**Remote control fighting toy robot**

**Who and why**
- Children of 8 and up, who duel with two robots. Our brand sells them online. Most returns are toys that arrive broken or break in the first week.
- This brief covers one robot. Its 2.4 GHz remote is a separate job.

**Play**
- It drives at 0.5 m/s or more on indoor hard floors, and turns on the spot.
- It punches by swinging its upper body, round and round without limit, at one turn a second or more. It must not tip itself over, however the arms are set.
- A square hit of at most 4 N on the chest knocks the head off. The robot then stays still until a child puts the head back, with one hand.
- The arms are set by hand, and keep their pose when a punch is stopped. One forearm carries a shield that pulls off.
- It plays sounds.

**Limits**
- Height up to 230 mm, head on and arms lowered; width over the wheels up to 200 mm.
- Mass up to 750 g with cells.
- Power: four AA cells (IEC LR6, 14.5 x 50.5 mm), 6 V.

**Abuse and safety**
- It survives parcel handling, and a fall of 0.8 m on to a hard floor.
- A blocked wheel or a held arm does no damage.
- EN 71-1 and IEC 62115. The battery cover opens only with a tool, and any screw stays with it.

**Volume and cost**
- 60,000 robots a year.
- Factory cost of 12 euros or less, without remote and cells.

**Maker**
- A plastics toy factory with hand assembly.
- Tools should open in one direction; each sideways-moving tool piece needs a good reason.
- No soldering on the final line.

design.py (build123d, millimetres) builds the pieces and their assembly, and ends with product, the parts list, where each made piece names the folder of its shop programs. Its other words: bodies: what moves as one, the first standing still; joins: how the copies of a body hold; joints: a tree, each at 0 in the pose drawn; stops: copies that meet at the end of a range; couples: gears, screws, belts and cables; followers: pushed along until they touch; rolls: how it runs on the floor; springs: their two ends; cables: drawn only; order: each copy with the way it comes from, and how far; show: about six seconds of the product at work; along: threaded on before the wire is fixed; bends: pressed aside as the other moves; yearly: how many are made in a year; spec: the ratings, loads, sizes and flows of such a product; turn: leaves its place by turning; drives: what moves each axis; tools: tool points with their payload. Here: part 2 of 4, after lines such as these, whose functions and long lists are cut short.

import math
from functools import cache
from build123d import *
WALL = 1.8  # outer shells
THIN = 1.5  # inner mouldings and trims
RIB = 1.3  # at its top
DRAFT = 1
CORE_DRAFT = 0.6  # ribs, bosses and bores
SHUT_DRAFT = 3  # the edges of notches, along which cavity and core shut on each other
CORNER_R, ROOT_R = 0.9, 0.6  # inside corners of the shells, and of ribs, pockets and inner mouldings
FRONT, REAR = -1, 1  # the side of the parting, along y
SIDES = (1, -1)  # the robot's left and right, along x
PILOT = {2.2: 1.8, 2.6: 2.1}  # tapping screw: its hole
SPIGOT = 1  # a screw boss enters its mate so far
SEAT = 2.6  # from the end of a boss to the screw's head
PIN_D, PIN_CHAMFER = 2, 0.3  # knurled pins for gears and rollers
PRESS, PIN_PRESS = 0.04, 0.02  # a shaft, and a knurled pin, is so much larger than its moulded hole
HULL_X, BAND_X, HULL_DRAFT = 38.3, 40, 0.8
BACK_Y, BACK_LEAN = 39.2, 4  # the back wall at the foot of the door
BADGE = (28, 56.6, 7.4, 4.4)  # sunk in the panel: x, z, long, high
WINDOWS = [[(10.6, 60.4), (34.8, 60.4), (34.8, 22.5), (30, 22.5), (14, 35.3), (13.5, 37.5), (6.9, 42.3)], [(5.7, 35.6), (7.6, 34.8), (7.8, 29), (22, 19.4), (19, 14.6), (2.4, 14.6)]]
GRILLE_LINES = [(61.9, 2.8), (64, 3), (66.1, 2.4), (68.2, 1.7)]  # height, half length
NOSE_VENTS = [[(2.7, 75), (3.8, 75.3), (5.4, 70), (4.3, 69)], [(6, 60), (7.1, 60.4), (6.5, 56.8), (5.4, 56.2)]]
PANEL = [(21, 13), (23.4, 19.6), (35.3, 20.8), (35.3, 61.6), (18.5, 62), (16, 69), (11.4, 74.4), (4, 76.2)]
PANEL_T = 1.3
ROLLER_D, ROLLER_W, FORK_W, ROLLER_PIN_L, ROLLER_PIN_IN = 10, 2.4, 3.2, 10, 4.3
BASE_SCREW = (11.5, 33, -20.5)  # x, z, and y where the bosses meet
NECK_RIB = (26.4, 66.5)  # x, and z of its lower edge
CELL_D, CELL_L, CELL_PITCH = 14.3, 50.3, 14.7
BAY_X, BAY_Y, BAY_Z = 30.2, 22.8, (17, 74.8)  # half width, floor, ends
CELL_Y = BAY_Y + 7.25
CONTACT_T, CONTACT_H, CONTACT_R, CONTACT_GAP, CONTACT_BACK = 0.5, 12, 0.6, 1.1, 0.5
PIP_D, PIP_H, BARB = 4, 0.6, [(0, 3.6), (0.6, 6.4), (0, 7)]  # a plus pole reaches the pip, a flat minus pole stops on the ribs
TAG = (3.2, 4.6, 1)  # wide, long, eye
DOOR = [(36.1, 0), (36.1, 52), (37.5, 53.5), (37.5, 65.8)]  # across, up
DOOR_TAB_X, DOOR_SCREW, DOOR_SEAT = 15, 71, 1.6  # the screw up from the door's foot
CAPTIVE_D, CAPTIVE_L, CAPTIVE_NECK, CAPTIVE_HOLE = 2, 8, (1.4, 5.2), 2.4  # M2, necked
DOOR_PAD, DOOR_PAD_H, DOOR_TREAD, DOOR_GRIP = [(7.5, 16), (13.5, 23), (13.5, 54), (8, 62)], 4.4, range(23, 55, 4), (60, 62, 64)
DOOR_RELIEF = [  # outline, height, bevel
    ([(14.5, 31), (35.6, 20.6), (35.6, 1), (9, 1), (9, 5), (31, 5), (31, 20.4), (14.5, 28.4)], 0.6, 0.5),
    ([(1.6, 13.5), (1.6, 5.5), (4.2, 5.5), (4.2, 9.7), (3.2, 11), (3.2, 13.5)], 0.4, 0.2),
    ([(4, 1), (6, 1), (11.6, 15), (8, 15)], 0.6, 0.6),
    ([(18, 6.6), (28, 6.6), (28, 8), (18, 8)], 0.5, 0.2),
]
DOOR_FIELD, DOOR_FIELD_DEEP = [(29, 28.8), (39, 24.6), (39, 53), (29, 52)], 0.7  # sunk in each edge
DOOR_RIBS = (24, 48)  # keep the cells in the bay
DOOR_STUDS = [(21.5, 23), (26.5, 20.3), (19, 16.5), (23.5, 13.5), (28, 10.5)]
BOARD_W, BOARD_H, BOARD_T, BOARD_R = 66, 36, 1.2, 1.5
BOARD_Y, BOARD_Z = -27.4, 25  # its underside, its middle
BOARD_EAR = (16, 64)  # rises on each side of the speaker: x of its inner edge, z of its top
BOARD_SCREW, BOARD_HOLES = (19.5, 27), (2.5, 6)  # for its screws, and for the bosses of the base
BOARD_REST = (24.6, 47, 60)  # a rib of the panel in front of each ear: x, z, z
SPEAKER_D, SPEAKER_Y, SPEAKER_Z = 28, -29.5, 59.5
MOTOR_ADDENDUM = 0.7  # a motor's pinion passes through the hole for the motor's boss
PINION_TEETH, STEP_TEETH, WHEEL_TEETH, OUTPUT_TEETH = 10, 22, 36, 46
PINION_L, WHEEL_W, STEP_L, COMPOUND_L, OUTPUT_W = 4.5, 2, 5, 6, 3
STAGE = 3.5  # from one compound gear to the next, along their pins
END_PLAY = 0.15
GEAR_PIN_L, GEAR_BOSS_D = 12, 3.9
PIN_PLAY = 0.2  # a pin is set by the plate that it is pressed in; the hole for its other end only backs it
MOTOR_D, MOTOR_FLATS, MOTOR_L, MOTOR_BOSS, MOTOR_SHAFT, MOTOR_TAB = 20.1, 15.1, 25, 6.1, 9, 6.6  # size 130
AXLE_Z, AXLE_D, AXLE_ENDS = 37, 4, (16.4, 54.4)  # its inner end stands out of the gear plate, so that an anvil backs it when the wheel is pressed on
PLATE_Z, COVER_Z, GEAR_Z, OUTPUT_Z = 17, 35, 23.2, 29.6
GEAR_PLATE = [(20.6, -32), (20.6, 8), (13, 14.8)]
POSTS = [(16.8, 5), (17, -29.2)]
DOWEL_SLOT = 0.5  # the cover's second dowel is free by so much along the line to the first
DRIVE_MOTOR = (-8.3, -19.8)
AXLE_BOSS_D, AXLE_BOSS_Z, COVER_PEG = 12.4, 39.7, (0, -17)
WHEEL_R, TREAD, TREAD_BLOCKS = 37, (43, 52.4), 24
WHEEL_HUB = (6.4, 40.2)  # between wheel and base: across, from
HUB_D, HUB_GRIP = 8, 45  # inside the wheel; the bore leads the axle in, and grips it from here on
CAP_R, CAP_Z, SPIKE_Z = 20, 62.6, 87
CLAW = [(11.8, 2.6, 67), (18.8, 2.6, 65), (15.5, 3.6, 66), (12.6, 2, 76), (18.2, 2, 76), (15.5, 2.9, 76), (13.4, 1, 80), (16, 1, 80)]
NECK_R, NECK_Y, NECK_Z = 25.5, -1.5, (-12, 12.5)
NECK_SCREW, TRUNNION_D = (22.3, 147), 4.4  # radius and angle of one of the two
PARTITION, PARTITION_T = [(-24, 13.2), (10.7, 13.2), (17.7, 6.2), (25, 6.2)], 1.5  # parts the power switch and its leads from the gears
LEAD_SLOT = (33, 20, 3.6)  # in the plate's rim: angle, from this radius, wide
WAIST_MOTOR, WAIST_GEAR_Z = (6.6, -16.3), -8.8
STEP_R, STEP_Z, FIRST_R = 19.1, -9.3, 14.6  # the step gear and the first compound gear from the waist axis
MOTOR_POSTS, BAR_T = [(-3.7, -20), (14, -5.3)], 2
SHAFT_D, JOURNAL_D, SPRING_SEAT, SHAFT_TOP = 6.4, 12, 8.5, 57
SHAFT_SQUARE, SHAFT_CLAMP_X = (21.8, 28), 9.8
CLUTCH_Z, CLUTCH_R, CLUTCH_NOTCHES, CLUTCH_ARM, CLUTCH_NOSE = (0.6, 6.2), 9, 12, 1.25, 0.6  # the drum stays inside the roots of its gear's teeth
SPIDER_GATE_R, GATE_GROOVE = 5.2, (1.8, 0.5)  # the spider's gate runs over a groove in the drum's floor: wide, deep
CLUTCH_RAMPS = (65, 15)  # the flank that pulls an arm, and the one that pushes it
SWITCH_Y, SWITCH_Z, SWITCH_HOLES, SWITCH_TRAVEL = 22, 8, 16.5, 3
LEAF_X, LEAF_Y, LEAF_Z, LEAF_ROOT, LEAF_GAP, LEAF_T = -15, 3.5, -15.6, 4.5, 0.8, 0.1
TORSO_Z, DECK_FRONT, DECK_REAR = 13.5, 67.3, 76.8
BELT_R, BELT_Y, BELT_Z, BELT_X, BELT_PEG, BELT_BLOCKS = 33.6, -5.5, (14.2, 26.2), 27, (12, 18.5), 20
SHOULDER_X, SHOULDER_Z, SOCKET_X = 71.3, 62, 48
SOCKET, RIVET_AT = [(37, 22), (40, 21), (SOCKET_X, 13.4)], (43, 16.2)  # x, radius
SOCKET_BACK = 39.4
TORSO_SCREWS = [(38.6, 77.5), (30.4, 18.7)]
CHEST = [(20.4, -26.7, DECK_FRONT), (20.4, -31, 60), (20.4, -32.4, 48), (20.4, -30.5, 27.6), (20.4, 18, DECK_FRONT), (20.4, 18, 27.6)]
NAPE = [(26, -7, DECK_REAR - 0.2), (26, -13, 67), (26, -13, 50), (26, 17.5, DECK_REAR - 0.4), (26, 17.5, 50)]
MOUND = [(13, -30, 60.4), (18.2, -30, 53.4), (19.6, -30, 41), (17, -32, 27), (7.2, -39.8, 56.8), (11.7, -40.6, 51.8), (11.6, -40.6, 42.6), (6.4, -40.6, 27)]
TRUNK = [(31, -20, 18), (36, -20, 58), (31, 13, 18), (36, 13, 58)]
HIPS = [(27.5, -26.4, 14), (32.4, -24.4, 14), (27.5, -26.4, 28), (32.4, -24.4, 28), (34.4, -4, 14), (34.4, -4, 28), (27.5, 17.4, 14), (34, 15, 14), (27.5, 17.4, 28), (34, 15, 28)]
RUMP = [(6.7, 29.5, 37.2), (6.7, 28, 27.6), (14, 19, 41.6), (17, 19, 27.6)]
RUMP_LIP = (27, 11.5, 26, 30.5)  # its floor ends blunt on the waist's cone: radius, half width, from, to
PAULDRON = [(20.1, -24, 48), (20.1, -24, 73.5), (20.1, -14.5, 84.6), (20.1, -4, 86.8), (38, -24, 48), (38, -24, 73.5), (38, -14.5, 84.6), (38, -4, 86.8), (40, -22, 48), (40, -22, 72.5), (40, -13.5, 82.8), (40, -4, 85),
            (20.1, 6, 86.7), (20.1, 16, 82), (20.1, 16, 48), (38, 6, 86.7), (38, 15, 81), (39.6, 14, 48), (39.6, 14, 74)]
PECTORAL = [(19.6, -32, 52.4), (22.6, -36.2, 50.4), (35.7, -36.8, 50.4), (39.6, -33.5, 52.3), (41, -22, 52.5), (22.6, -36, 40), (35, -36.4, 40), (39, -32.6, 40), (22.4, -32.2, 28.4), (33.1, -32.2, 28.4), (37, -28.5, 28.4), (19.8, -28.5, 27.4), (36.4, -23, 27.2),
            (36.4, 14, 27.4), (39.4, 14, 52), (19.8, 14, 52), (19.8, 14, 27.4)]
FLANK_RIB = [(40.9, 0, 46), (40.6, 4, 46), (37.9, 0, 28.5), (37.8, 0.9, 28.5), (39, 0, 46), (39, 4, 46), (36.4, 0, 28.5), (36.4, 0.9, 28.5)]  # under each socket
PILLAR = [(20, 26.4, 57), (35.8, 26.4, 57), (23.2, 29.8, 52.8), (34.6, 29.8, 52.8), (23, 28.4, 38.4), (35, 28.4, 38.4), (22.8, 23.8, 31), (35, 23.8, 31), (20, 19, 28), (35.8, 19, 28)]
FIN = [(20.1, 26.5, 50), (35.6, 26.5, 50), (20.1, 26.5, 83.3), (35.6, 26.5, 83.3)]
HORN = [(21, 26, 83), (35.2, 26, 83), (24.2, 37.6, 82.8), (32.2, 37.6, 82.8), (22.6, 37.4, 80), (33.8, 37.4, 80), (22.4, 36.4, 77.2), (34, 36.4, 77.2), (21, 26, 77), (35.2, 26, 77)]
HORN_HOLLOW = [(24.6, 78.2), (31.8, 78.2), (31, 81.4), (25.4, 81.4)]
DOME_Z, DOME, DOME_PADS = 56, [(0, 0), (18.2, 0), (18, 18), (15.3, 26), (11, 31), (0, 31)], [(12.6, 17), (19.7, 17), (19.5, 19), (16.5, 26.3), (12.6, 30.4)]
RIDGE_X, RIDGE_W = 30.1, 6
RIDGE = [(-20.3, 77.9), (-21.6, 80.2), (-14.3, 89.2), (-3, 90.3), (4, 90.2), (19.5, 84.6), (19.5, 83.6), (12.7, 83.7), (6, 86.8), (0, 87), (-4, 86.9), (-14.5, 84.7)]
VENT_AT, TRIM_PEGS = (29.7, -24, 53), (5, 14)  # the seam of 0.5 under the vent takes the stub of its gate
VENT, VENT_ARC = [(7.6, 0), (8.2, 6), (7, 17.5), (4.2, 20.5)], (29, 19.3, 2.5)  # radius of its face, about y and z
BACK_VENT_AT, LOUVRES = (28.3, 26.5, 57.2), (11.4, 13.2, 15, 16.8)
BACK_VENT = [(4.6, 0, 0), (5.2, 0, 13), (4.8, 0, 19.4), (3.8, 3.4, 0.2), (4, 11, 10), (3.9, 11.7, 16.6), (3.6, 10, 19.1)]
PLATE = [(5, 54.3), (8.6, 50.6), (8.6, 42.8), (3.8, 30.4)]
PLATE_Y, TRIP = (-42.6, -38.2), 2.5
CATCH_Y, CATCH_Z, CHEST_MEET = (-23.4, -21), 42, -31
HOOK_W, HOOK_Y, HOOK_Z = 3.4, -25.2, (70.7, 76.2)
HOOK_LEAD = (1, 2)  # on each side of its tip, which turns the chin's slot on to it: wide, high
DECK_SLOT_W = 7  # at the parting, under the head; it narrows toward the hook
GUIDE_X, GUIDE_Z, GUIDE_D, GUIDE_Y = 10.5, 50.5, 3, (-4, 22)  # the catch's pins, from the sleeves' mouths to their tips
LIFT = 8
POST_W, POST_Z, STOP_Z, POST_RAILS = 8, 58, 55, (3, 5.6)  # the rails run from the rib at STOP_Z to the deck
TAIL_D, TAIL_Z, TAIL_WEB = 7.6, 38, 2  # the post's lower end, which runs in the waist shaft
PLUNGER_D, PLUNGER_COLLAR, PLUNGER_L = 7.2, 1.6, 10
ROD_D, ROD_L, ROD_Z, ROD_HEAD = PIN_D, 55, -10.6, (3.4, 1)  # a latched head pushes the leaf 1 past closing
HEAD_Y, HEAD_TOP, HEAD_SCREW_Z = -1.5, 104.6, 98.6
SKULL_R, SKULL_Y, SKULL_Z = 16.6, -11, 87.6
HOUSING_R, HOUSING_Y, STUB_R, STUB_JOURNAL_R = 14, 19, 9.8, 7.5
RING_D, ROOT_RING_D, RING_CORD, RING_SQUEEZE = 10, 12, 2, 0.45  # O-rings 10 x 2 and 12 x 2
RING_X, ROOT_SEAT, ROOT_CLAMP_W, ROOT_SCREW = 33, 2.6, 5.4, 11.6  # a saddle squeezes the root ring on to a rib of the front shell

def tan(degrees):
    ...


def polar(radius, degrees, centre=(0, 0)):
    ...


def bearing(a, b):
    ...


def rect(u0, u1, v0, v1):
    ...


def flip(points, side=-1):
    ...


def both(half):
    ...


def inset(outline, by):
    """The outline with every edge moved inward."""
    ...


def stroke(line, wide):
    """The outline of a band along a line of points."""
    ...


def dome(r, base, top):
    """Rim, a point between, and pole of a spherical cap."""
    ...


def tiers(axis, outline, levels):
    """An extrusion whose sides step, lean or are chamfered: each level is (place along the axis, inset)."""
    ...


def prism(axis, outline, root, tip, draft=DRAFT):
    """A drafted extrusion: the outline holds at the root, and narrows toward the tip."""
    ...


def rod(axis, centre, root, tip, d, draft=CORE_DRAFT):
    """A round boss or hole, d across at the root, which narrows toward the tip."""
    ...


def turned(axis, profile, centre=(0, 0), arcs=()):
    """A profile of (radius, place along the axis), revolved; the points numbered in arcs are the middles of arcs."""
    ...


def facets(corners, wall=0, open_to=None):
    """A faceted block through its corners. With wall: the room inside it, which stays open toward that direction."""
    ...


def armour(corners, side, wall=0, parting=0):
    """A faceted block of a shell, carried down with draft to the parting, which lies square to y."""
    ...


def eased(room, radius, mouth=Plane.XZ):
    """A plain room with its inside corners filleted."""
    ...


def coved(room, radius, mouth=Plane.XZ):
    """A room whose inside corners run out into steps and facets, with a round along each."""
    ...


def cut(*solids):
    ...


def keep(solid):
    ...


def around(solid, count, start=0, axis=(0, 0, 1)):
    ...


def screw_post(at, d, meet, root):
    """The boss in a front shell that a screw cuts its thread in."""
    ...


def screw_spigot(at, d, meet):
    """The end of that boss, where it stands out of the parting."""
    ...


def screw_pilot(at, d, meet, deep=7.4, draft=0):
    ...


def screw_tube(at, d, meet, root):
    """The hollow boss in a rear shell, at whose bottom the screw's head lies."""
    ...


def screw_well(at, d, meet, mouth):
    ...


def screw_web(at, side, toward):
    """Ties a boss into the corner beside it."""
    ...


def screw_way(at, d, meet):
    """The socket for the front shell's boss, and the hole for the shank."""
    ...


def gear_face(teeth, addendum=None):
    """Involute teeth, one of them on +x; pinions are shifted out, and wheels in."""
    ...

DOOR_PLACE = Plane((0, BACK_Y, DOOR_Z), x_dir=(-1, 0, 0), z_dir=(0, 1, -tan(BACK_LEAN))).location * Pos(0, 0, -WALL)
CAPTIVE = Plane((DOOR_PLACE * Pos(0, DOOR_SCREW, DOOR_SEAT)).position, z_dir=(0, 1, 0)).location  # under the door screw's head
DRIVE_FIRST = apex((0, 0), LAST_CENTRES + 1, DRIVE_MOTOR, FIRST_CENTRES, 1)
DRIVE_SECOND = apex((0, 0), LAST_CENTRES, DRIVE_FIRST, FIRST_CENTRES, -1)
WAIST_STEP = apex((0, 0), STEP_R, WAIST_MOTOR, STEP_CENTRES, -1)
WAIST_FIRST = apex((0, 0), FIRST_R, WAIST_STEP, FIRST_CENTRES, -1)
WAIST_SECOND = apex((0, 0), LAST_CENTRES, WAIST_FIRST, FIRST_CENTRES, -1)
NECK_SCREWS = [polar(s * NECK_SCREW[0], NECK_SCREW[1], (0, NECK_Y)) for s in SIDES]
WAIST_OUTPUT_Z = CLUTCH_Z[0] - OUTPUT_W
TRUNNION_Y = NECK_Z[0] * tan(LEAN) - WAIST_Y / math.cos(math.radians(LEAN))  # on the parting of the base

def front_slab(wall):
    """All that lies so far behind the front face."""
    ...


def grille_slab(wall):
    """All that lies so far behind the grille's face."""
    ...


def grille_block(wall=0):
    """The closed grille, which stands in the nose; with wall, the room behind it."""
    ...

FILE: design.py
def make_front_panel():
    x, z, long, high = BADGE
    with BuildPart() as panel:
        add(prism("Y", both(PANEL), -27, -40) & front_slab(WALL))
        add([prism("Y", inset(flip(outline, s), 0.05), -29.5, -40, 0.5) & front_slab(-0.2) for outline in WINDOWS for s in SIDES])
        add(grille_block())
        cut(front_slab(WALL + PANEL_T))
        add(rod("Y", (0, SPEAKER_Z), SPEAKER_Y + 2, -36, SPEAKER_D + 2.6, -CORE_DRAFT) & front_slab(WALL + 0.5))  # speaker seat
        u, *heights = BOARD_REST
        add([prism("Y", flip(rect(u, u + RIB, *heights), s), BOARD_Y, -36, -CORE_DRAFT) & front_slab(WALL + 0.5) for s in SIDES])
        cut(rod("Y", (0, SPEAKER_Z), SPEAKER_Y, SPEAKER_Y + 3, SPEAKER_D + 0.2, -DRAFT), rod("Y", (0, SPEAKER_Z), SPEAKER_Y + 1, -36, SPEAKER_D - 2.6) & front_slab(WALL + PANEL_T))
        cut(grille_block(PANEL_T), *(prism("Y", rect(-half, half, up - 0.3, up + 0.3), -40, -36, DRAFT) - grille_slab(0.3) for up, half in GRILLE_LINES))
        cut(*(prism("Y", inset(flip(vent, s), -0.8), -40, -30, 0.5) & rod("Y", (0, SPEAKER_Z), -30, -40, SPEAKER_D - 3.2, -CORE_DRAFT) for vent in NOSE_VENTS for s in SIDES))  # the sound's way to the vents
        cut(*(rod("Y", (s * at[0], at[1]), -28, -40, d, 0) for at, d in ((BASE_SCREW, 6.1), (BOARD_SCREW, 5.1)) for s in SIDES))
        with BuildSketch(Plane.XZ.offset(35)) as badges:
            with GridLocations(2 * x, 0, 2, 1):
                with Locations((0, z)):
                    SlotOverall(long, high)
        cut(extrude(badges.sketch, 4, mode=Mode.PRIVATE) - front_slab(0.25))
    return panel.part


def make_battery_door():
    relief = lambda outline, high, bevel: tiers("Z", outline, [(1, 0), (WALL, 0.01), (WALL + high, bevel)])
    zigzag = lambda y: [(u * 1.9, y + u % 2 * 1.5) for u in range(-4, 5)]
    rib = lambda y, tip: prism("Z", rect(2 - BAY_X, BAY_X - 2, y - RIB / 2, y + RIB / 2), 0, tip, CORE_DRAFT)
    with BuildPart() as door:
        add(prism("Z", both(DOOR), 0, WALL))
        add(prism("Z", rect(-4.7, 4.7, 58, DOOR_SCREW + 4.4), 0, DOOR_PAD_H, 2) & prism("X", [(50, -1), (80, -1), (76, 1), (69, DOOR_PAD_H), (50, DOOR_PAD_H)], -9, 9, 0))  # tongue
        add(relief(both(DOOR_PAD), DOOR_PAD_H - WALL, 3.6))
        cut(tiers("Z", inset(both(DOOR_PAD), 1.2), [(0, 0), (DOOR_PAD_H - WALL, 3.4)]).cut(*(rib(y, DOOR_PAD_H) for y in DOOR_RIBS)))
        add([rib(y, CELL_Y + CELL_D / 2 + 0.55 - (DOOR_PLACE * Pos(0, y, 0)).position.Y) for y in DOOR_RIBS])
        add([relief(flip(outline, s), high, bevel) for outline, high, bevel in DOOR_RELIEF for s in SIDES] + [rod("Z", (s * x, y), 1, WALL + 0.5, 2.8, 20) for x, y in DOOR_STUDS for s in SIDES])
        add([prism("Z", flip(rect(DOOR_TAB_X - 3.8, DOOR_TAB_X + 3.8, -2, 3.6), s), 0, -1.4) for s in SIDES])
        add([prism("Z", zigzag(y) + zigzag(y + 1.1)[::-1], DOOR_PAD_H - 0.4, DOOR_PAD_H + 0.3, 0) for y in DOOR_TREAD])
        cut(*(prism("Z", rect(-3.4, 3.4, y, y + 1), DOOR_PAD_H - 0.4, 5, 0) for y in DOOR_GRIP), *(tiers("Z", flip(DOOR_FIELD, s), [(WALL - DOOR_FIELD_DEEP, 1.4), (WALL + 0.05, 0)]) for s in SIDES))
        lean, screw = -BACK_LEAN - DRAFT, DOOR_PLACE.inverse() * CAPTIVE  # the screw lies level, in a door that leans
        cut(screw * rod("Z", (0, 0), 0, 5, 2 * CAPTIVE_D + 0.4, lean), screw * rod("Z", (0, 0), -DOOR_SEAT - 0.1, 0.1, CAPTIVE_HOLE, lean))
    return door.part


def make_roller():
    with BuildPart() as roller:
        r, w = ROLLER_D / 2, ROLLER_W / 2
        add(turned("Z", [(PIN_D / 2 + 0.1, -w), (r - 0.8, -w), (r, 0), (r - 0.8, w), (PIN_D / 2 + 0.1, w)], arcs=(2,)))
    return roller.part


def make_pin(length):
    with BuildPart() as pin:
        add(rod("Z", (0, 0), 0, length, PIN_D, 0))
        chamfer(pin.edges().filter_by(GeomType.CIRCLE), PIN_CHAMFER)
    return pin.part


def make_roller_pin():
    return make_pin(ROLLER_PIN_L)


def contact_outline(cells):
    """Corners with their radii: a barb on each end, and the tag of a single contact."""
    wide, long, _ = TAG
    half = cells * CELL_PITCH / 2 - CONTACT_GAP
    tag = [(wide / 2, -long, CONTACT_R), (wide / 2, 0, CONTACT_R)] * (cells == 1)
    return both(tag + [(half, 0, CONTACT_R), *((half + out, y, 0) for out, y in BARB), (half, CONTACT_H, CONTACT_R)])


def contact_pips(cells):
    return [((k - (cells - 1) / 2) * CELL_PITCH, CELL_Y - BAY_Y) for k in range(cells)]


def make_contact(cells):
    """A plate for one cell, with its solder tag, or one that links two."""
    wide, long, eye = TAG
    corners = contact_outline(cells)
    with BuildPart() as contact:
        with BuildSketch() as plate:
            Polygon(*(corner[:2] for corner in corners), align=None)
            fillet([plate.vertices().sort_by_distance((x, y, 0))[0] for x, y, radius in corners if radius], CONTACT_R)
            if cells == 1:
                with Locations((0, wide / 2 - long)):
                    Circle(eye / 2, mode=Mode.SUBTRACT)
        extrude(amount=CONTACT_T, dir=(0, 0, 1))
        for at in contact_pips(cells):
            add(rod("Z", at, CONTACT_T, CONTACT_T + PIP_H, PIP_D + 2 * PIP_H, 45))
            cut(rod("Z", at, 0, PIP_H, PIP_D + 2 * PIP_H, 45))
    return contact.part


def make_link_contact():
    return make_contact(2)


def make_end_contact():
    return make_contact(1)


def make_spring(outer, wire, length):
    with BuildPart() as spring:
        add(rod("Z", (0, 0), 0, length, outer, 0))
        cut(rod("Z", (0, 0), 0, length, outer - 2 * wire, 0))
    return spring.part


# The pip centres the spring, whose end coil bears within the cell's flat minus pole (IEC 60086-2, LR6: 7 across at least)
CELL_SPRING = (6.5, 0.5, BAY_Z[1] - BAY_Z[0] - 2 * (CONTACT_BACK + CONTACT_T) - PIP_H - CELL_L)  # outside, wire, fitted length


def make_cell_spring():
    return make_spring(*CELL_SPRING)


def board_outline():
    x, top = BOARD_EAR
    return both([(BOARD_W / 2, BOARD_H / 2), (BOARD_W / 2, BOARD_Z - top), (x, BOARD_Z - top), (x, -BOARD_H / 2)])


def make_board():
    with BuildPart() as board:
        with BuildSketch() as outline:
            Polygon(*board_outline()[::-1], align=None)
            fillet(outline.vertices(), BOARD_R)
            with Locations(*[(s * BOARD_SCREW[0], BOARD_Z - BOARD_SCREW[1]) for s in SIDES]):
                Circle(BOARD_HOLES[0] / 2, mode=Mode.SUBTRACT)
            with Locations(*[(s * BASE_SCREW[0], BOARD_Z - BASE_SCREW[1]) for s in SIDES]):
                Circle(BOARD_HOLES[1] / 2, mode=Mode.SUBTRACT)
        extrude(outline.sketch, BOARD_T, dir=(0, 0, 1))
    return board.part


# ---------------------------------------------------------------- Gears and wheel drive


def make_pinion():
    with BuildPart() as pinion:
        extrude(gear_face(PINION_TEETH, MOTOR_ADDENDUM), PINION_L)
        cut(turned("Z", [(0, 0), (1.2, 0), (1 - PRESS / 2, 0.3), (1 - PRESS / 2, PINION_L), (0, PINION_L)]))
    return pinion.part


def make_compound_gear():
    with BuildPart() as gear:
        extrude(gear_face(WHEEL_TEETH), WHEEL_W)
        extrude(gear_face(PINION_TEETH), COMPOUND_L)
        cut(rod("Z", (0, 0), 0, COMPOUND_L, PIN_D + 0.15, 0))
    return gear.part


def make_step_gear():
    """It stands on its pinion, so that its wheel lies in the middle of the motor's."""
    with BuildPart() as gear:
        extrude(gear_face(PINION_TEETH), STEP_L)
        extrude(Pos(0, 0, STEP_L - WHEEL_W) * gear_face(STEP_TEETH), WHEEL_W)
        cut(rod("Z", (0, 0), 0, STEP_L, PIN_D + 0.15, 0))
    return gear.part


def make_gear_pin():
    return make_pin(GEAR_PIN_L)


def make_output_gear():
    hub, bore = AXLE_D + 3.6, (AXLE_D - PRESS) / 2
    with BuildPart() as gear:
        extrude(gear_face(OUTPUT_TEETH), OUTPUT_W)
        cut(turned("Z", [(hub / 2, 0), (9, 0), (8.8, 1.2), (hub / 2 + 0.2, 1.2)]))
        add(rod("Z", (0, 0), 1.5, -5, hub))
        cut(turned("Z", [(0, -5), (bore + 0.3, -5), (bore, -4.6), (bore, 4), (0, 4)]))
    return gear.part


def make_axle():
    with BuildPart() as axle:
        add(rod("Z", (0, 0), *AXLE_ENDS, AXLE_D, 0))
        chamfer(axle.edges().filter_by(GeomType.CIRCLE), PIN_CHAMFER)
    return axle.part


def pin_seat(at, z, length, pressed):
    """A loose gear's place, the heights between which it turns, and the foot of its pin."""
    return at, z - END_PLAY, z + length + END_PLAY, z - END_PLAY - pressed


COVER_SCREWS = [POSTS[0], *flip(POSTS[1:])]  # they pass through these posts into those of the other plate; the other two take the cover's dowels
DRIVE_PINS = [pin_seat(DRIVE_FIRST, GEAR_Z, COMPOUND_L, 2.8), pin_seat(DRIVE_SECOND, GEAR_Z + STAGE, COMPOUND_L, 3.7)]
WAIST_PINS = [pin_seat(WAIST_STEP, STEP_Z, STEP_L, 1.6), pin_seat(WAIST_FIRST, WAIST_GEAR_Z, COMPOUND_L, 2.1), pin_seat(WAIST_SECOND, WAIST_GEAR_Z + STAGE, COMPOUND_L, 2.9)]


def make_gear_plate():
    top = PLATE_Z + THIN
    with BuildPart() as plate:
        add(prism("Z", both(GEAR_PLATE), PLATE_Z, top))
        for at, low, _, foot in DRIVE_PINS:
            add(rod("Z", at, low, top - 0.5, GEAR_BOSS_D, -CORE_DRAFT))
            cut(rod("Z", at, foot, low, PIN_D - PIN_PRESS, 0))
        add(rod("Z", (0, 0), OUTPUT_Z - 5 - END_PLAY, top - 0.5, AXLE_D + 3.4, -CORE_DRAFT))
        cut(rod("Z", (0, 0), PLATE_Z, OUTPUT_Z, AXLE_D + 0.12, -0.5))
        x, y = DRIVE_MOTOR
        cut(rod("Z", DRIVE_MOTOR, PLATE_Z, top, MOTOR_BOSS + 0.1, 0))
        add([prism("Z", rect(x + s * (MOTOR_FLATS / 2 + 0.08), x + s * (MOTOR_FLATS / 2 + 1.4), y - 5, y + 5), PLATE_Z + 0.2, PLATE_Z - 7, CORE_DRAFT) for s in SIDES])  # cradle
        add(rod("Z", (-x, y), PLATE_Z + 0.2, MOTOR_L - PLATE_Z, 9.4))  # takes the other motor's end bearing
        cut(rod("Z", (-x, y), MOTOR_L - PLATE_Z, PLATE_Z, MOTOR_BOSS + 0.2))
        add([rod("Z", (s * x, y), 0, PLATE_Z + 0.2, 4.8, -CORE_DRAFT) for x, y in POSTS for s in SIDES])
        for x, y in COVER_SCREWS:
            cut(rod("Z", (x, y), 0, PLATE_Z, 2.8, 0.5), rod("Z", (x, y), top, PLATE_Z, 2.6, 0.5))
            cut(rod("Z", (-x, y), 0, 6, PILOT[2.2], 0))
        first, second = flip(COVER_SCREWS)
        cut(rod("Z", first, top, top - 9, PILOT[2.2]))
        with BuildSketch(Plane.XY.offset(top)):
            with Locations(second):
                SlotCenterToCenter(DOWEL_SLOT, PILOT[2.2], rotation=bearing(first, second))
        extrude(amount=-9, taper=CORE_DRAFT, mode=Mode.SUBTRACT)
    return plate.part


def cover_lobe(at, r, wall):
    """The cup over one gear, with its round edge and the round at its foot; with wall, the room inside."""
    foot, flange = PLATE_Z + THIN, PLATE_Z + 2 * THIN
    with BuildPart() as lobe:
        add(rod("Z", at, COVER_Z - wall, foot, 2 * (r - wall), -CORE_DRAFT))
        fillet(lobe.faces().sort_by(Axis.Z)[-1].edges(), ROOT_R + THIN - wall)
        if not wall:
            add(rod("Z", at, foot, flange, 2 * (r + THIN), 0))
            fillet(lobe.edges(Select.NEW).filter_by_position(Axis.Z, flange, flange), ROOT_R)
    return lobe.part


def cover_cup(wall):
    """The cup over the gears; with wall, the room inside."""
    rounds = (((0, 0), 13.9), (DRIVE_FIRST, 11.3), (DRIVE_SECOND, 11.3), (DRIVE_MOTOR, 5.8))
    with BuildPart() as cup:
        add([cover_lobe(at, r, wall) for at, r in rounds])
        add(rod("Z", (0, 0), COVER_Z - 2, AXLE_BOSS_Z - wall, AXLE_BOSS_D - 2 * wall))
    return cup.part


def make_gear_cover():
    foot, outline = PLATE_Z + THIN, inset(both(GEAR_PLATE), 0.05)
    with BuildPart() as cover:
        add([cover_cup(0) & prism("Z", outline, foot, AXLE_BOSS_Z + 1), prism("Z", outline, foot, foot + THIN)])
        add([rod("Z", (0, 0), COVER_Z - 1, HULL_X - WALL - 0.2, AXLE_BOSS_D + 4), rod("Z", COVER_PEG, COVER_Z - 1, HULL_X - 0.2, 4.05)])
        cut(cover_cup(THIN))
        add(rod("Z", (0, 0), OUTPUT_Z + OUTPUT_W + END_PLAY, AXLE_BOSS_Z - 1, AXLE_D + 3, -CORE_DRAFT))
        cut(rod("Z", (0, 0), AXLE_BOSS_Z, OUTPUT_Z, AXLE_D + 0.12, -0.5))
        for at, _, high, _ in DRIVE_PINS:
            add(rod("Z", at, high, COVER_Z - 1, GEAR_BOSS_D, -CORE_DRAFT))
            if COVER_Z - THIN - high > 2 * ROOT_R:
                fillet(cover.edges(Select.NEW), ROOT_R)
            cut(rod("Z", at, high, COVER_Z, PIN_D + PIN_PLAY, 0))
        for x, y in COVER_SCREWS:
            cut(rod("Z", (x, y), foot, foot + THIN, 2.5, 0))
            add(rod("Z", (-x, y), foot + 0.1, foot - 1.6, PILOT[2.2] - 0.06, 3))  # dowel
    return cover.part


WHEEL_ROOM = [(0, TREAD[0]), (WHEEL_R - 2.7, TREAD[0]), (WHEEL_R - 2.9, 51), (33, 53.4), (23.7, 62), (CAP_R + 2, 62), (CAP_R + 1.9, CAP_Z - WALL), (0, CAP_Z - WALL)]


def wheel_room():
    """The hollow of a wheel, round its hub and six ribs."""
    inner = TREAD[0]
    with BuildPart() as room:
        add(turned("Z", WHEEL_ROOM))
        cut(rod("Z", (0, 0), inner + 0.5, CAP_Z - 1, HUB_D, -CORE_DRAFT))
        cut(*around(prism("Z", rect(2, 36, -RIB / 2, RIB / 2), inner + 6, CAP_Z, -CORE_DRAFT) & turned("Z", [(0, inner + 6), (12, inner + 6), (20, CAP_Z - 1), (0, CAP_Z - 1)]), 6))
    return eased(room.part, ROOT_R, Plane.XY.offset(inner))


def make_wheel():
    inner, outer = TREAD
    with BuildPart() as wheel:
        add(turned("Z", [(0, inner), (WHEEL_R - 0.8, inner), (WHEEL_R - 0.95, outer), (35, outer), (34.4, 54.6), (24.6, 63.9), (CAP_R + 0.6, 63.9), (CAP_R + 0.3, CAP_Z), (0, CAP_Z)]))
        rim = turned("Z", [(35.4, inner), (WHEEL_R, inner), (WHEEL_R - 0.1, outer - 0.6), (WHEEL_R - 0.6, outer), (35.4, outer)])
        add(around(rim & prism("Z", [(34, -3.8), (38, -3.7), (38, 3.7), (34, 3.8)], inner, outer + 1), TREAD_BLOCKS, -90))
        cut(wheel_room())
        d, end = WHEEL_HUB
        bore = (AXLE_D - PRESS) / 2
        add(rod("Z", (0, 0), end, inner + 1, d, -CORE_DRAFT))
        cut(turned("Z", [(0, end), (bore + 0.15, end), (bore + 0.08, HUB_GRIP - 0.5), (bore, HUB_GRIP), (bore, AXLE_ENDS[1]), (0, AXLE_ENDS[1])]))
        cut(rod("Z", (0, 0), CAP_Z, AXLE_ENDS[1] + 2, HUB_D - 3))
    return wheel.part


CAP_ROOM = [(0, CAP_Z), (CAP_R - WALL, CAP_Z), (CAP_R - WALL - 0.1, 64.8), (11, 68.6), (3, 70.2), (1, 81), (0, 81)]


def make_wheel_cap():
    with BuildPart() as cap:
        add(turned("Z", [(0, CAP_Z), (CAP_R, CAP_Z), (CAP_R - 0.1, 65.6), (CAP_R - 1, 66.4), (11.6, 70.4), (4.6, 72), (2.1, SPIKE_Z - 0.4), (1.7, SPIKE_Z), (0, SPIKE_Z)], arcs=(4,)))
        add(around(facets([(r, s * w, z) for r, w, z in CLAW for s in SIDES]), 4, 20))
        add(around(facets([(r, s * w, z) for r, w, z in ((3, 2.4, 69), (4, 1.6, 73.4), (13, 4.4, 66), (13, 3.2, 71.2)) for s in SIDES]), 4, 20))
        add(around(facets([(r, s * w, z) for r, w, z in ((3.6, 0.7, 71), (5.1, 0.6, 71), (1.4, 0.45, 86), (2.5, 0.4, 86)) for s in SIDES]), 8, 20))  # ridges of the spike
        cut(turned("Z", CAP_ROOM, arcs=(3,)), *around(prism("Z", rect(14, 17, -1.2, 1.2), CAP_Z + 1, 75, 2), 4, 20))
    return cap.part


# ---------------------------------------------------------------- Waist drive


def neck_cup(wall):
    with BuildPart() as cup:
        add(rod("Z", (0, NECK_Y), NECK_Z[1] - wall, NECK_Z[0] + THIN, 2 * (NECK_R - 0.25 - wall), -CORE_DRAFT))
        cut(prism("Z", rect(-20, 20, SWITCH_Y - wall, 30), SWITCH_Z - 3.4 - wall, NECK_Z[1] + 1, -CORE_DRAFT))  # flat for the switch
    return cup.part


def switch_openings(reach=0):
    return [prism("Y", rect(-5.6, 5.6, SWITCH_Z - 2.6, SWITCH_Z + 2.6), SWITCH_Y - 2.5, SWITCH_Y + reach, -CORE_DRAFT), *(rod("Y", (s * SWITCH_HOLES / 2, SWITCH_Z), SWITCH_Y - 6.6, SWITCH_Y + reach, PILOT[2.2], 0) for s in SIDES)]


def make_neck_housing():
    foot, top = NECK_Z[0] + THIN, NECK_Z[1]
    with BuildPart() as room:
        add(neck_cup(THIN))
        cut(rod("Z", (0, 0), CLUTCH_Z[1] + 1.9, top - 1, JOURNAL_D + 3.2, -CORE_DRAFT), *(rod("Z", at, high, top - 1, GEAR_BOSS_D, -CORE_DRAFT) for at, _, high, _ in WAIST_PINS))
        cut(prism("Z", stroke(PARTITION, PARTITION_T), top - 1, foot, 0.5), *(prism("Z", flip(rect(6.2, 10.4, PARTITION[0][1], SWITCH_Y - 1), s), top - 1, SWITCH_Z - 2.2, CORE_DRAFT) for s in SIDES))
    with BuildPart() as neck:
        add([neck_cup(0), rod("Z", (0, 0), top - 1, TORSO_Z - 0.05, 19)])  # with the thrust ring
        cut(coved(room.part, ROOT_R, Plane.XY.offset(foot)))
        cut(turned("Z", [(0, CLUTCH_Z[1]), (JOURNAL_D / 2 + 0.1, CLUTCH_Z[1]), (JOURNAL_D / 2 + 0.16, TORSO_Z), (0, TORSO_Z)]))
        cut(*(rod("Z", at, high, low + GEAR_PIN_L + 0.3, PIN_D + PIN_PLAY, 0) for at, _, high, low in WAIST_PINS))
        for at in NECK_SCREWS:
            add(rod("Z", at, foot, top - 1, 4.6, -CORE_DRAFT))
            cut(rod("Z", at, foot, foot + 6, PILOT[2.2], 0))
        cut(*switch_openings(), rod("X", (TRUNNION_Y, NECK_Z[0]), -30, 30, TRUNNION_D + 0.2, 0))
    return neck.part

def make_neck_plate():
    low, top, thrust = NECK_Z[0], NECK_Z[0] + THIN, WAIST_OUTPUT_Z - END_PLAY
    with BuildPart() as plate:
        add(rod("Z", (0, NECK_Y), low, top, 2 * NECK_R))
        add([rod("X", (TRUNNION_Y, low), 19 * s, (NECK_RIB[0] + 2.6) * s, TRUNNION_D, 0) for s in SIDES])
        add([prism("Z", rect(-1.5, 1.5, NECK_Y + s * 22.2, NECK_Y + s * 23.85), top - 0.2, top + 1.5, 4) for s in SIDES])  # locate the housing
        add(rod("Z", (0, 0), thrust, top - 0.5, SHAFT_D + 2.3, -CORE_DRAFT))
        cut(rod("Z", (0, 0), low, thrust, SHAFT_D + 0.2, -0.5))
        for at, seat, _, foot in WAIST_PINS:
            add(rod("Z", at, seat, top - 0.5, GEAR_BOSS_D, -CORE_DRAFT))
            cut(rod("Z", at, foot, seat, PIN_D - PIN_PRESS, 0))
        x, y = WAIST_MOTOR
        add([prism("Z", rect(x + s * (MOTOR_FLATS / 2 + 0.08), x + s * (MOTOR_FLATS / 2 + 1.4), y - 2.6 + 1.1 * s, y + 6), low + 0.2, low - 7, CORE_DRAFT) for s in SIDES])  # cradle
        for at in MOTOR_POSTS:
            add(rod("Z", at, low - MOTOR_L, low + 0.2, 4.5, -0.5))
            cut(rod("Z", at, low - MOTOR_L, low - MOTOR_L + 6, PILOT[2.2], 0))
        add([rod("Z", (LEAF_X, LEAF_Y), low + 0.2, LEAF_Z + 1, 5), rod("Z", (LEAF_X, LEAF_Y), top - 0.2, top + 1.6, 4.6)])
        add([prism("Z", rect(LEAF_X - 3, LEAF_X + 4, LEAF_Y + y, LEAF_Y + 4.4), low + 0.2, z, CORE_DRAFT) for y, z in ((1, LEAF_Z + 1), (3.05, LEAF_Z - 1))])  # keeps the switch from turning
        cut(rod("Z", (LEAF_X, LEAF_Y), LEAF_Z, top + 1.6, PILOT[2.2], 0), rod("Z", WAIST_MOTOR, low, top, MOTOR_BOSS + 0.1, 0))
        angle, start, wide = LEAD_SLOT
        cut(*(rod("Z", at, low, top, 2.5, 0) for at in NECK_SCREWS), prism("Z", stroke([polar(r, angle, (0, NECK_Y)) for r in (start, NECK_R + 1)], wide), low, top, -DRAFT))
    return plate.part


def make_motor_bar():
    with BuildPart() as bar:
        with BuildSketch() as outline:
            for at in MOTOR_POSTS:
                with Locations(at):
                    Circle(2.6)
            with Locations(WAIST_MOTOR):
                Circle(5)
            make_hull()
            with Locations(*MOTOR_POSTS):
                Circle(1.25, mode=Mode.SUBTRACT)
            with Locations(WAIST_MOTOR):
                Circle(MOTOR_BOSS / 2 + 0.1, mode=Mode.SUBTRACT)
            with Locations((WAIST_MOTOR[0], WAIST_MOTOR[1] + MOTOR_TAB)):
                Rectangle(2.4, 3.2, mode=Mode.SUBTRACT)
        extrude(outline.sketch, -BAR_T)
    return bar.part


def shaft_bore(reach=0):
    """Guides the push rod, seats the ejector spring, and guides the plunger and the tail of the head's post."""
    rod_r, spring_r, tail_r, floor = ROD_D / 2 + 0.2, EJECTOR_SPRING[0] / 2 + 0.15, TAIL_D / 2 + 0.1, TAIL_Z - 4
    return turned("Z", [(0, ROD_Z + ROD_HEAD[1]), (rod_r, ROD_Z + ROD_HEAD[1]), (rod_r + 0.15, SPRING_SEAT), (spring_r, SPRING_SEAT), (spring_r + 0.25, floor - 1), (tail_r, floor),
                        (tail_r + 0.2, SHAFT_TOP - 1), (tail_r + 0.8, SHAFT_TOP + 0.1), (tail_r + 0.9, SHAFT_TOP + reach), (0, SHAFT_TOP + reach)])


def shaft_foot(reach=0):
    """The push rod's head stops at the bottom of this."""
    return rod("Z", (0, 0), ROD_Z + ROD_HEAD[1], NECK_Z[0] - reach, ROD_HEAD[0] + 0.4, -DRAFT)


def diamond(r):
    return [(r, 0), (0, r), (-r, 0), (0, -r)]


def make_waist_shaft():
    low, high = CLUTCH_Z
    neck, head = SHAFT_SQUARE
    r, big = SHAFT_D / 2, JOURNAL_D / 2
    with BuildPart() as shaft:
        add(turned("Z", [(0, NECK_Z[0]), (r - 0.4, NECK_Z[0] + 0.1), (r, NECK_Z[0] + 0.5), (r, high + 0.1), (big + 1.6, high + 0.3), (big + 1.6, high + 1.7), (big, high + 1.8), (big, neck - 0.1), (2, neck + 0.1), (2, head - 0.1), (big, head + 0.1),
                         (big, SHAFT_TOP - 0.5), (big - 0.4, SHAFT_TOP - 0.1), (0, SHAFT_TOP + 0.1)]))
        add([prism("Z", diamond(r * math.sqrt(2) + 0.1), low + 0.2, high + 1, 0), prism("Z", diamond(big - 0.05), neck - 1, head + 1, 0)])  # for the clutch, and for the torso
        cut(shaft_bore(1), shaft_foot(1))
    return shaft.part


def clutch_notch():
    """A pulled arm lets go by itself and a pushed one digs in, so the flanks differ, and the clutch slips alike both ways."""
    bottom, mouth = CLUTCH_R + CLUTCH_NOSE + 0.05, CLUTCH_R - 0.3
    feet = [CLUTCH_R * math.cos(math.radians(ramp)) for ramp in CLUTCH_RAMPS]
    steep, gentle = (math.degrees(math.acos(foot / bottom) - math.acos(foot / mouth)) for foot in feet)
    return [polar(mouth, -1.8 - steep), polar(bottom, -1.8), polar(bottom, 1.8), polar(mouth, 1.8 + gentle)]


def make_clutch_gear():
    low, high = CLUTCH_Z
    with BuildPart() as gear:
        extrude(Pos(0, 0, WAIST_OUTPUT_Z) * gear_face(OUTPUT_TEETH), OUTPUT_W)
        add(rod("Z", (0, 0), low - 0.1, high, 2 * CLUTCH_R + 3.4))
        cut(rod("Z", (0, 0), low, high, 2 * CLUTCH_R, -0.5), rod("Z", (0, 0), WAIST_OUTPUT_Z, low, SHAFT_D + 0.15, -0.5))
        cut(*around(prism("Z", clutch_notch(), low, high, -0.5), CLUTCH_NOTCHES))
        cut(rod("Z", (0, 0), low, low - GATE_GROOVE[1], 2 * SPIDER_GATE_R + GATE_GROOVE[0], 10) - rod("Z", (0, 0), low, low - 1, 2 * SPIDER_GATE_R - GATE_GROOVE[0], -10))
    return gear.part


def make_clutch_spider():
    """Three sprung arms, whose acetal noses ride out of the nylon drum's notches at about 0.1 N m, a third of what the motor gives. They run dry."""
    low, high = CLUTCH_Z[0] + 0.2, CLUTCH_Z[1] - 0.1
    arms = lambda corners, draft: around(prism("Z", [polar(r, a) for r, a in corners], low, high, draft), 3)
    with BuildPart() as spider:
        add(rod("Z", (0, 0), low, high, 2 * (CLUTCH_R - 0.7)))
        cut(rod("Z", (0, 0), low, high, 2 * (CLUTCH_R - 0.7 - CLUTCH_ARM), -CORE_DRAFT), *arms([(4, 9), (12, 9), (12, 22), (4, 22)], -CORE_DRAFT))
        add([rod("Z", (0, 0), low, high, 11.8), *arms([(5, 23), (8, 23), (8, 42), (5, 46)], CORE_DRAFT), *arms([(8.1, -5.4), (CLUTCH_R + CLUTCH_NOSE, -1.5), (CLUTCH_R + CLUTCH_NOSE, 1.5), (8.1, 8.5)], CORE_DRAFT)])
        cut(prism("Z", diamond(SHAFT_D / math.sqrt(2) + 0.16), low, high, -0.5))
    return spider.part


# ---------------------------------------------------------------- Torso


def socket(s):
    """The corners of the eight-sided cone that a shoulder comes out of."""
    return [(s * x, *polar(r, 22.5 + 45 * k, (0, SHOULDER_Z))) for x, r in SOCKET for k in range(8)]


@cache
def torso_body(side, wall=0):
    """The armour of one half of the torso; with wall, the room inside."""
    middle = [CHEST, NAPE, TRUNK, MOUND if side == FRONT else RUMP]
    paired = [PAULDRON, PECTORAL] + ([PILLAR, FIN] if side == REAR else [])
    drum = turned("Z", [(max(r, 0), z) for r, z in inset([(-5, 5), (BELT_R, 5), (BELT_R, BELT_Z[1] + 0.2), (BELT_R - 10, 33), (-5, 33)], wall)], (0, BELT_Y))
    recess = prism("Y", inset(rect(-BELT_X - 0.1, BELT_X + 0.1, 5, BELT_Z[1] + 0.1), -wall), BELT_Y + 12 * side, 42 * side, -CORE_DRAFT) - drum
    with BuildPart() as body:
        add([armour(both(corners), side, wall) for corners in middle + [HIPS]] + [armour(flip(corners, s), side, wall) for corners in paired for s in SIDES])
        add(drum & prism("Y", inset(rect(-BELT_X - 1, BELT_X + 1, TORSO_Z + 0.2, 40), wall), 0, 42 * side, CORE_DRAFT))
        cut(recess & prism("Z", rect(-40, 40, -50, 50), 0, BELT_Z[1] + 0.1, 0))
        if side == REAR:
            add(turned("Y", [(r and r - wall, y - wall * (y > 20)) for r, y in DOME], (0, DOME_Z), arcs=(3,)))
        add([armour(socket(s), side, wall) & prism("Y", flip(rect(SOCKET_BACK + wall, 60, 30, 95), s), 0, 30 * side, CORE_DRAFT) if wall else armour(socket(s), side) for s in SIDES])
    return body.part


def post_way(side):
    """The square hole for the head's post, which it guides at its corners."""
    return prism("Y", rect(-POST_W / 2 - 0.35, POST_W / 2 + 0.35, SHAFT_TOP, DECK_REAR + 2), 0, side * (POST_W / 2 + 0.2), SHUT_DRAFT)


@cache
def torso_notches(side):
    """Openings at the parting: for waist shaft, shoulders, head post, the ridges' pegs and the catch's hook."""
    notches = [rod("Z", (0, 0), TORSO_Z - 1, TORSO_Z + 4, JOURNAL_D + 0.1, 0), post_way(side)]
    notches += [rod("X", (0, SHOULDER_Z), s * (RING_X + 2), s * (SOCKET_X + 1), 2 * STUB_JOURNAL_R + 0.25, 0) for s in SIDES]
    notches += [prism("Y", flip(rect(RIDGE_X - 2.2, RIDGE_X + 2.2, 83, 88.5), s), 0, 2.6 * side, SHUT_DRAFT) for s in SIDES]
    return notches + [prism("Y", rect(-DECK_SLOT_W / 2, DECK_SLOT_W / 2, STOP_Z - 2, DECK_REAR + 2), 0, HOOK_Y, SHUT_DRAFT)] * (side == FRONT)


def torso_rib(side, x0, x1, z0, z1):
    return prism("Y", rect(x0, x1, z0, z1), 0, 42 * side, -0.5)


def shaft_seat():
    return prism("Z", diamond(JOURNAL_D / 2 + 0.02), SHAFT_SQUARE[0] - 1, SHAFT_SQUARE[1] + 1, 0)


def root_seat(x, beyond=0.2):
    """The bore that squeezes a root ring."""
    return rod("X", (0, SHOULDER_Z), x - ROOT_CLAMP_W / 2 - beyond, x + ROOT_CLAMP_W / 2 + beyond, ROOT_RING_D + 2 * (RING_CORD - RING_SQUEEZE), 0)


def torso_shell(side, outside, ribs, bosses):
    """What both halves of the torso have: the shell, with the rib that holds the top of the waist shaft and the rails that guide the head's post."""
    rivets = [polar(RIVET_AT[1], 90 - 90 * side + turn, (0, SHOULDER_Z)) for turn in (-45, 0, 45)]
    with BuildPart() as room:
        add([torso_body(side, WALL), prism("Y", rect(-30, 30, 16.4, 26.8), 0, BELT_Y + 16 * side, CORE_DRAFT), prism("Y", rect(-6.5, 6.5, 36, 44), 0, 19.5 * side, CORE_DRAFT)])
        cut(torso_rib(side, -15, 15, STOP_Z, STOP_Z + RIB), *(torso_rib(side, *(s * x for x in POST_RAILS), STOP_Z + 0.6, DECK_REAR) for s in SIDES), *ribs)
        add(coved(room.part, CORNER_R), mode=Mode.REPLACE)
        cut(*bosses, *(screw_web((s * TORSO_SCREWS[1][0], TORSO_SCREWS[1][1]), side, (s, -1)) for s in SIDES))
    with BuildPart() as shell:
        add([torso_body(side), *outside])
        add([turned("Y", [(0, y - 5 * side), (2.1, y - 5 * side), *dome(2, y, y + 1.8 * side)], (s * RIVET_AT[0], z), arcs=(3,)) for y, z in rivets for s in SIDES])
        cut(room.part)
        cut(*torso_notches(side), rod("Z", (0, 0), STOP_Z - 1, SHAFT_TOP + 0.5, JOURNAL_D + 0.1, 0))
    return shell.part


def peg_holes(side):
    """Where the pegs of belt and vents go into the shell."""
    x, y, z = VENT_AT if side == FRONT else BACK_VENT_AT
    return [rod("Y", (s * x, z + up), y + side, y - 3 * side, 3.1, 0) for s in SIDES for up in TRIM_PEGS] + [rod("Y", (s * BELT_PEG[0], BELT_PEG[1]), BELT_Y + 26 * side, BELT_Y + 35 * side, 3.1, 0) for s in SIDES]


def chest_window():
    return prism("Y", inset(both(PLATE), -0.3), -36, -43, -CORE_DRAFT)


SHAFT_SCREWS = [(s * SHAFT_CLAMP_X, sum(SHAFT_SQUARE) / 2) for s in SIDES]
ROOT_SCREWS = [(s * RING_X, SHOULDER_Z + up * ROOT_SCREW) for s in SIDES for up in SIDES]


def make_torso_front():
    """It carries the waist shaft and both arms under their saddles, so that the back goes on with nothing loose."""
    screws, (low, high) = [(s * x, z) for x, z in TORSO_SCREWS for s in SIDES], SHAFT_SQUARE
    stops = [prism("Y", flip(rect(12.4, 12.4 + RIB, CATCH_Z + 3, STOP_Z + 0.6), s), CATCH_Y[0], -42, -CORE_DRAFT) for s in SIDES]  # the catch rests against them
    seats = [torso_rib(FRONT, -16, 16, z, z + RIB) for z in (low + 0.15, high - RIB - 0.15)]
    seats += [torso_rib(FRONT, x - RIB / 2, x + RIB / 2, TORSO_Z + 1.5, z) for x, z in SHAFT_SCREWS]  # tie the shaft's ribs to the floor
    seats += [torso_rib(FRONT, s * RING_X - ROOT_SEAT / 2, s * RING_X + ROOT_SEAT / 2, SHOULDER_Z - ROOT_SCREW, SHOULDER_Z + ROOT_SCREW) for s in SIDES]
    with BuildPart() as shell:
        add(torso_shell(FRONT, [], stops + seats, [screw_post(at, 2.2, 0, -30) for at in screws] + [screw_post(at, 2.2, -SPIGOT, -42) for at in SHAFT_SCREWS + ROOT_SCREWS]))
        add([screw_spigot(at, 2.2, 0) for at in screws])
        cut(chest_window(), shaft_seat(), *(root_seat(s * RING_X) for s in SIDES), *peg_holes(FRONT))
        cut(*(screw_pilot(at, 2.2, 0) for at in screws), *(screw_pilot(at, 2.2, -SPIGOT, draft=CORE_DRAFT) for at in SHAFT_SCREWS + ROOT_SCREWS))
    return shell.part


def make_shaft_clamp():
    low, high = SHAFT_SQUARE
    with BuildPart() as clamp:
        add([prism("Z", rect(-SHAFT_CLAMP_X - 2.8, SHAFT_CLAMP_X + 2.8, 0, SEAT), low, high, 0), prism("Z", both([(JOURNAL_D / 2 + 3, 0), (1, JOURNAL_D / 2 + 2)]), low, high, 0)])
        keep(prism("Y", rect(-SHAFT_CLAMP_X - 2.7, SHAFT_CLAMP_X + 2.7, low + 0.15, high - 0.15), 0, 10, CORE_DRAFT))
        cut(shaft_seat(), *(rod("Y", at, 0, SEAT, 2.5, 0) for at in SHAFT_SCREWS))
    return clamp.part


def make_root_clamp():
    half = ROOT_CLAMP_W / 2
    with BuildPart() as clamp:
        with BuildSketch(Plane.XZ) as ears:
            with Locations((0, SHOULDER_Z)):
                SlotCenterToCenter(2 * ROOT_SCREW, ROOT_CLAMP_W, rotation=90)
        extrude(ears.sketch, -SEAT)
        add(rod("X", (0, SHOULDER_Z), -half, half, ROOT_RING_D + 2 * (RING_CORD - RING_SQUEEZE + 2), 0) & prism("Y", rect(-half, half, 40, 84), 0, 12, CORE_DRAFT))
        cut(root_seat(0), *(rod("Y", (0, SHOULDER_Z + up * ROOT_SCREW), 0, SEAT, 2.5, 0) for up in SIDES))
    return clamp.part


def torso_wells():
    return [screw_well((s * x, z), 2.2, 0, 30) for s in SIDES for x, z in TORSO_SCREWS]


def guide_bore(s):
    """A pin of the catch runs in it, and bottoms when the catch is tripped."""
    (mouth, tip), r = GUIDE_Y, GUIDE_D / 2 + 0.1
    wide = r + (tip + TRIP - mouth) * tan(0.5)
    return turned("Y", [(0, mouth), (wide + 0.3, mouth), (wide, mouth + 0.5), (r, tip + TRIP), (0, tip + TRIP)], (s * GUIDE_X, GUIDE_Z))


def make_torso_back():
    screws, face = [(s * x, z) for x, z in TORSO_SCREWS for s in SIDES], DOME[-1][1]
    pad = turned("Y", DOME_PADS, (0, DOME_Z), arcs=(3,))
    outside = [facets(flip(block, s)) for block in (HORN, FLANK_RIB) for s in SIDES] + [pad & prism("Y", [(u * x, DOME_Z + v * z) for x, z in rect(4.5, 25, 4.5, 25)], 10, 35, 2) for u in SIDES for v in SIDES]
    sleeve = lambda s, end: rod("Y", (s * GUIDE_X, GUIDE_Z), GUIDE_Y[0], end, GUIDE_D + 3, -0.5)
    r, half, low, high = RUMP_LIP
    blunt = rod("Z", (0, BELT_Y), low, high, 2 * r, 0) & prism("Y", rect(-half, half, low, high), 0, 30, CORE_DRAFT)
    with BuildPart() as shell:
        add(torso_shell(REAR, outside, [], [screw_tube(at, 2.2, 0, 30) for at in screws] + [sleeve(s, 30) for s in SIDES]))
        add([sleeve(s, 1) for s in SIDES])
        cut(blunt, *torso_wells(), *peg_holes(REAR), *(way for at in screws for way in screw_way(at, 2.2, 0)), *(guide_bore(s) for s in SIDES),
            *(prism("Y", flip(HORN_HOLLOW, s), 39, 29, 2) for s in SIDES), rod("Y", (0, DOME_Z), face + 0.1, face - 0.4, 19.4, 30))
        marks = around(prism("Y", rect(5.6, 8.8, -0.4, 0.4), face - 0.6, face - 0.05, 0), 20, axis=(0, 1, 0)) + [prism("Y", rect(-3.4, 3.4, -0.7, 0.7), face - 0.6, face - 0.05, 0)]
        add([Pos(0, 0, DOME_Z) * mark for mark in marks])
    return shell.part


def make_belt():
    """One of the two arcs, built about its own centre, toward -y."""
    low, high = BELT_Z
    r = BELT_R + THIN
    with BuildPart() as belt:
        add([rod("Z", (0, 0), low, high, 2 * r, 0), *around(prism("Z", [(r - 1, -2.6), (r + 0.6, -0.6), (r + 0.6, 0.6), (r - 1, 2.6)], low, high, 0), BELT_BLOCKS)])
        cut(*around(tiers("X", rect(-1.3, 1.3, high - 4.6, high - 1.2), [(r - 0.25, 0), (r + 0.5, -0.8)]), BELT_BLOCKS, 180 / BELT_BLOCKS))
        keep(prism("Y", rect(-BELT_X, BELT_X, low + 0.02, high - 0.02), -21.4, -40, CORE_DRAFT))
        cut(rod("Z", (0, 0), low, high, 2 * BELT_R, 0))
        add([rod("Y", (s * BELT_PEG[0], BELT_PEG[1]), -32.2, -28.4, 3, 1) for s in SIDES])
    return belt.part


def make_shoulder_ridge():
    with BuildPart() as ridge:
        add(tiers("X", RIDGE, [(-RIDGE_W / 2, 0.08), (0, 0), (RIDGE_W / 2, 0.08)]))
        add(tiers("X", rect(-2.45, 2.45, 84.4, 88), [(-1.95, 0.03), (0, 0), (1.95, 0.03)]))  # peg, between the torso's shells
    return ridge.part


def make_trim(body, side):
    """A hollow cap with two pegs."""
    with BuildPart() as trim:
        add(body(0))
        cut(body(THIN).cut(*(rod("Y", (0, z), -2.6 * side, 12 * side, 2.95, -CORE_DRAFT) for z in TRIM_PEGS)))
        add([rod("Y", (0, z), -2.6 * side, 0.5 * side, 2.95, -CORE_DRAFT) for z in TRIM_PEGS])
    return trim.part


def chest_vent_body(wall=0):
    r, y, z = VENT_ARC
    return turned("X", inset([(10, -9), (r - 7.6, -9), (r, -3.3), (r, 3.3), (r - 7.6, 9), (10, 9)], wall), (y, z)) & prism("Y", inset(both(VENT), wall), 0, -12, 2)


def back_vent_body(wall=0):
    return facets(both(BACK_VENT), wall, (0, -1, 0))


def make_chest_vent():
    return make_trim(chest_vent_body, FRONT)


def make_back_vent():
    with BuildPart() as vent:
        add(make_trim(back_vent_body, REAR))
        cut(*(prism("Y", rect(-6, 6, z, z + 0.8), 10.6 + (z - 10) * 0.1, 13, 0) for z in LOUVRES))
    return vent.part


def make_chest_plate():
    face, rim = PLATE_Y
    with BuildPart() as plate:
        add(tiers("Y", both(PLATE), [(rim, 0), (face + 1, 0.06), (face, 1.1)]))
        cut(prism("Y", inset(both(PLATE), THIN), rim, face + WALL))
        for s in SIDES:
            add(prism("Y", flip([(7.3, 49.6), (7.3, 43), (5, 37.4), (3, 39.6)], s), face + 0.5, face - 0.4, 20))
        cut(*(prism("Y", [(-1.4, z), (1.4, z), (0, z - 2.6)], face + 0.3, face - 1, 0) for z in (51, 36)))
        add(screw_post((0, CATCH_Z), 2.2, CHEST_MEET, face + 1))
        cut(screw_pilot((0, CATCH_Z), 2.2, CHEST_MEET))
    return plate.part


def make_catch():
    front, rear = CATCH_Y
    (low, tip), (wide, high) = HOOK_Z, HOOK_LEAD
    with BuildPart() as catch:
        add(prism("Y", both([(4.6, CATCH_Z - 4.4), (14, GUIDE_Z - 4.4), (14, GUIDE_Z + 3.4), (HOOK_W / 2, GUIDE_Z + 3.8), (HOOK_W / 2, tip)]), rear, front))
        add(prism("Y", rect(-HOOK_W / 2 + 0.05, HOOK_W / 2 - 0.05, low, tip - 0.05), front + 0.1, HOOK_Y, 0) & prism("X", [(HOOK_Y, low), (HOOK_Y, low + 0.6), (front + 0.2, tip), (rear, tip), (rear, low)], -3, 3, 0))  # barb with its lead-in
        cut(*(prism("Y", flip([(HOOK_W / 2 - 2 * wide, tip + high), (HOOK_W / 2 + wide, tip + high), (HOOK_W / 2 + wide, tip - 2 * high)], s), rear, HOOK_Y - 1, -DRAFT) for s in SIDES))
        add(prism("Y", rect(-0.9, 0.9, CATCH_Z + 4.4, 64), rear - 0.2, rear + 2.8, 2))
        add(screw_tube((0, CATCH_Z), 2.2, CHEST_MEET, front + 0.2))
        add([turned("Y", [(0, rear - 0.2), (GUIDE_D / 2 + 0.38, rear - 0.2), (GUIDE_D / 2, GUIDE_Y[1] - 1), (GUIDE_D / 2 - 0.6, GUIDE_Y[1]), (0, GUIDE_Y[1])], (s * GUIDE_X, GUIDE_Z)) for s in SIDES])
        cut(screw_well((0, CATCH_Z), 2.2, CHEST_MEET, rear), *screw_way((0, CATCH_Z), 2.2, CHEST_MEET))
    return catch.part


def make_plunger():
    top, bore = TAIL_Z + LIFT, (ROD_D - PRESS) / 2
    foot, under = top - PLUNGER_L, top - PLUNGER_COLLAR
    with BuildPart() as plunger:
        add(turned("Z", [(0, foot), (1.7, foot), (1.95, foot + 0.6), (2.05, under), (PLUNGER_D / 2, under), (PLUNGER_D / 2 - 0.05, top), (0, top)]))
        cut(turned("Z", [(0, foot), (bore + 0.3, foot), (bore, foot + 0.5), (bore, ROD_Z + ROD_L), (0, ROD_Z + ROD_L)]))
    return plunger.part


def make_push_rod():
    """Its head keeps the ejector in the waist shaft, and presses the leaf switch."""
    d, high = ROD_HEAD
    with BuildPart() as push_rod:
        add([rod("Z", (0, 0), 0, high, d, 0), rod("Z", (0, 0), high, ROD_L, ROD_D, 0)])
        chamfer([push_rod.edges().filter_by(GeomType.CIRCLE).sort_by(Axis.Z)[k] for k in (0, -1)], PIN_CHAMFER)
    return push_rod.part


EJECTOR_SPRING = (5.2, 0.4, TAIL_Z + LIFT - PLUNGER_COLLAR - SPRING_SEAT)
CATCH_SPRING = (5, 0.3, GUIDE_Y[0] - CATCH_Y[1])


def make_ejector_spring():
    return make_spring(*EJECTOR_SPRING)


def make_catch_spring():
    return make_spring(*CATCH_SPRING)


# ---------------------------------------------------------------- Head


def skull(wall):
    r = SKULL_R - wall
    return turned("Y", [(0, HEAD_Y), (r + 0.2, HEAD_Y), (r, SKULL_Y), polar(r, -45, (0, SKULL_Y)), (0, SKULL_Y - r)], (0, SKULL_Z), arcs=(3,))
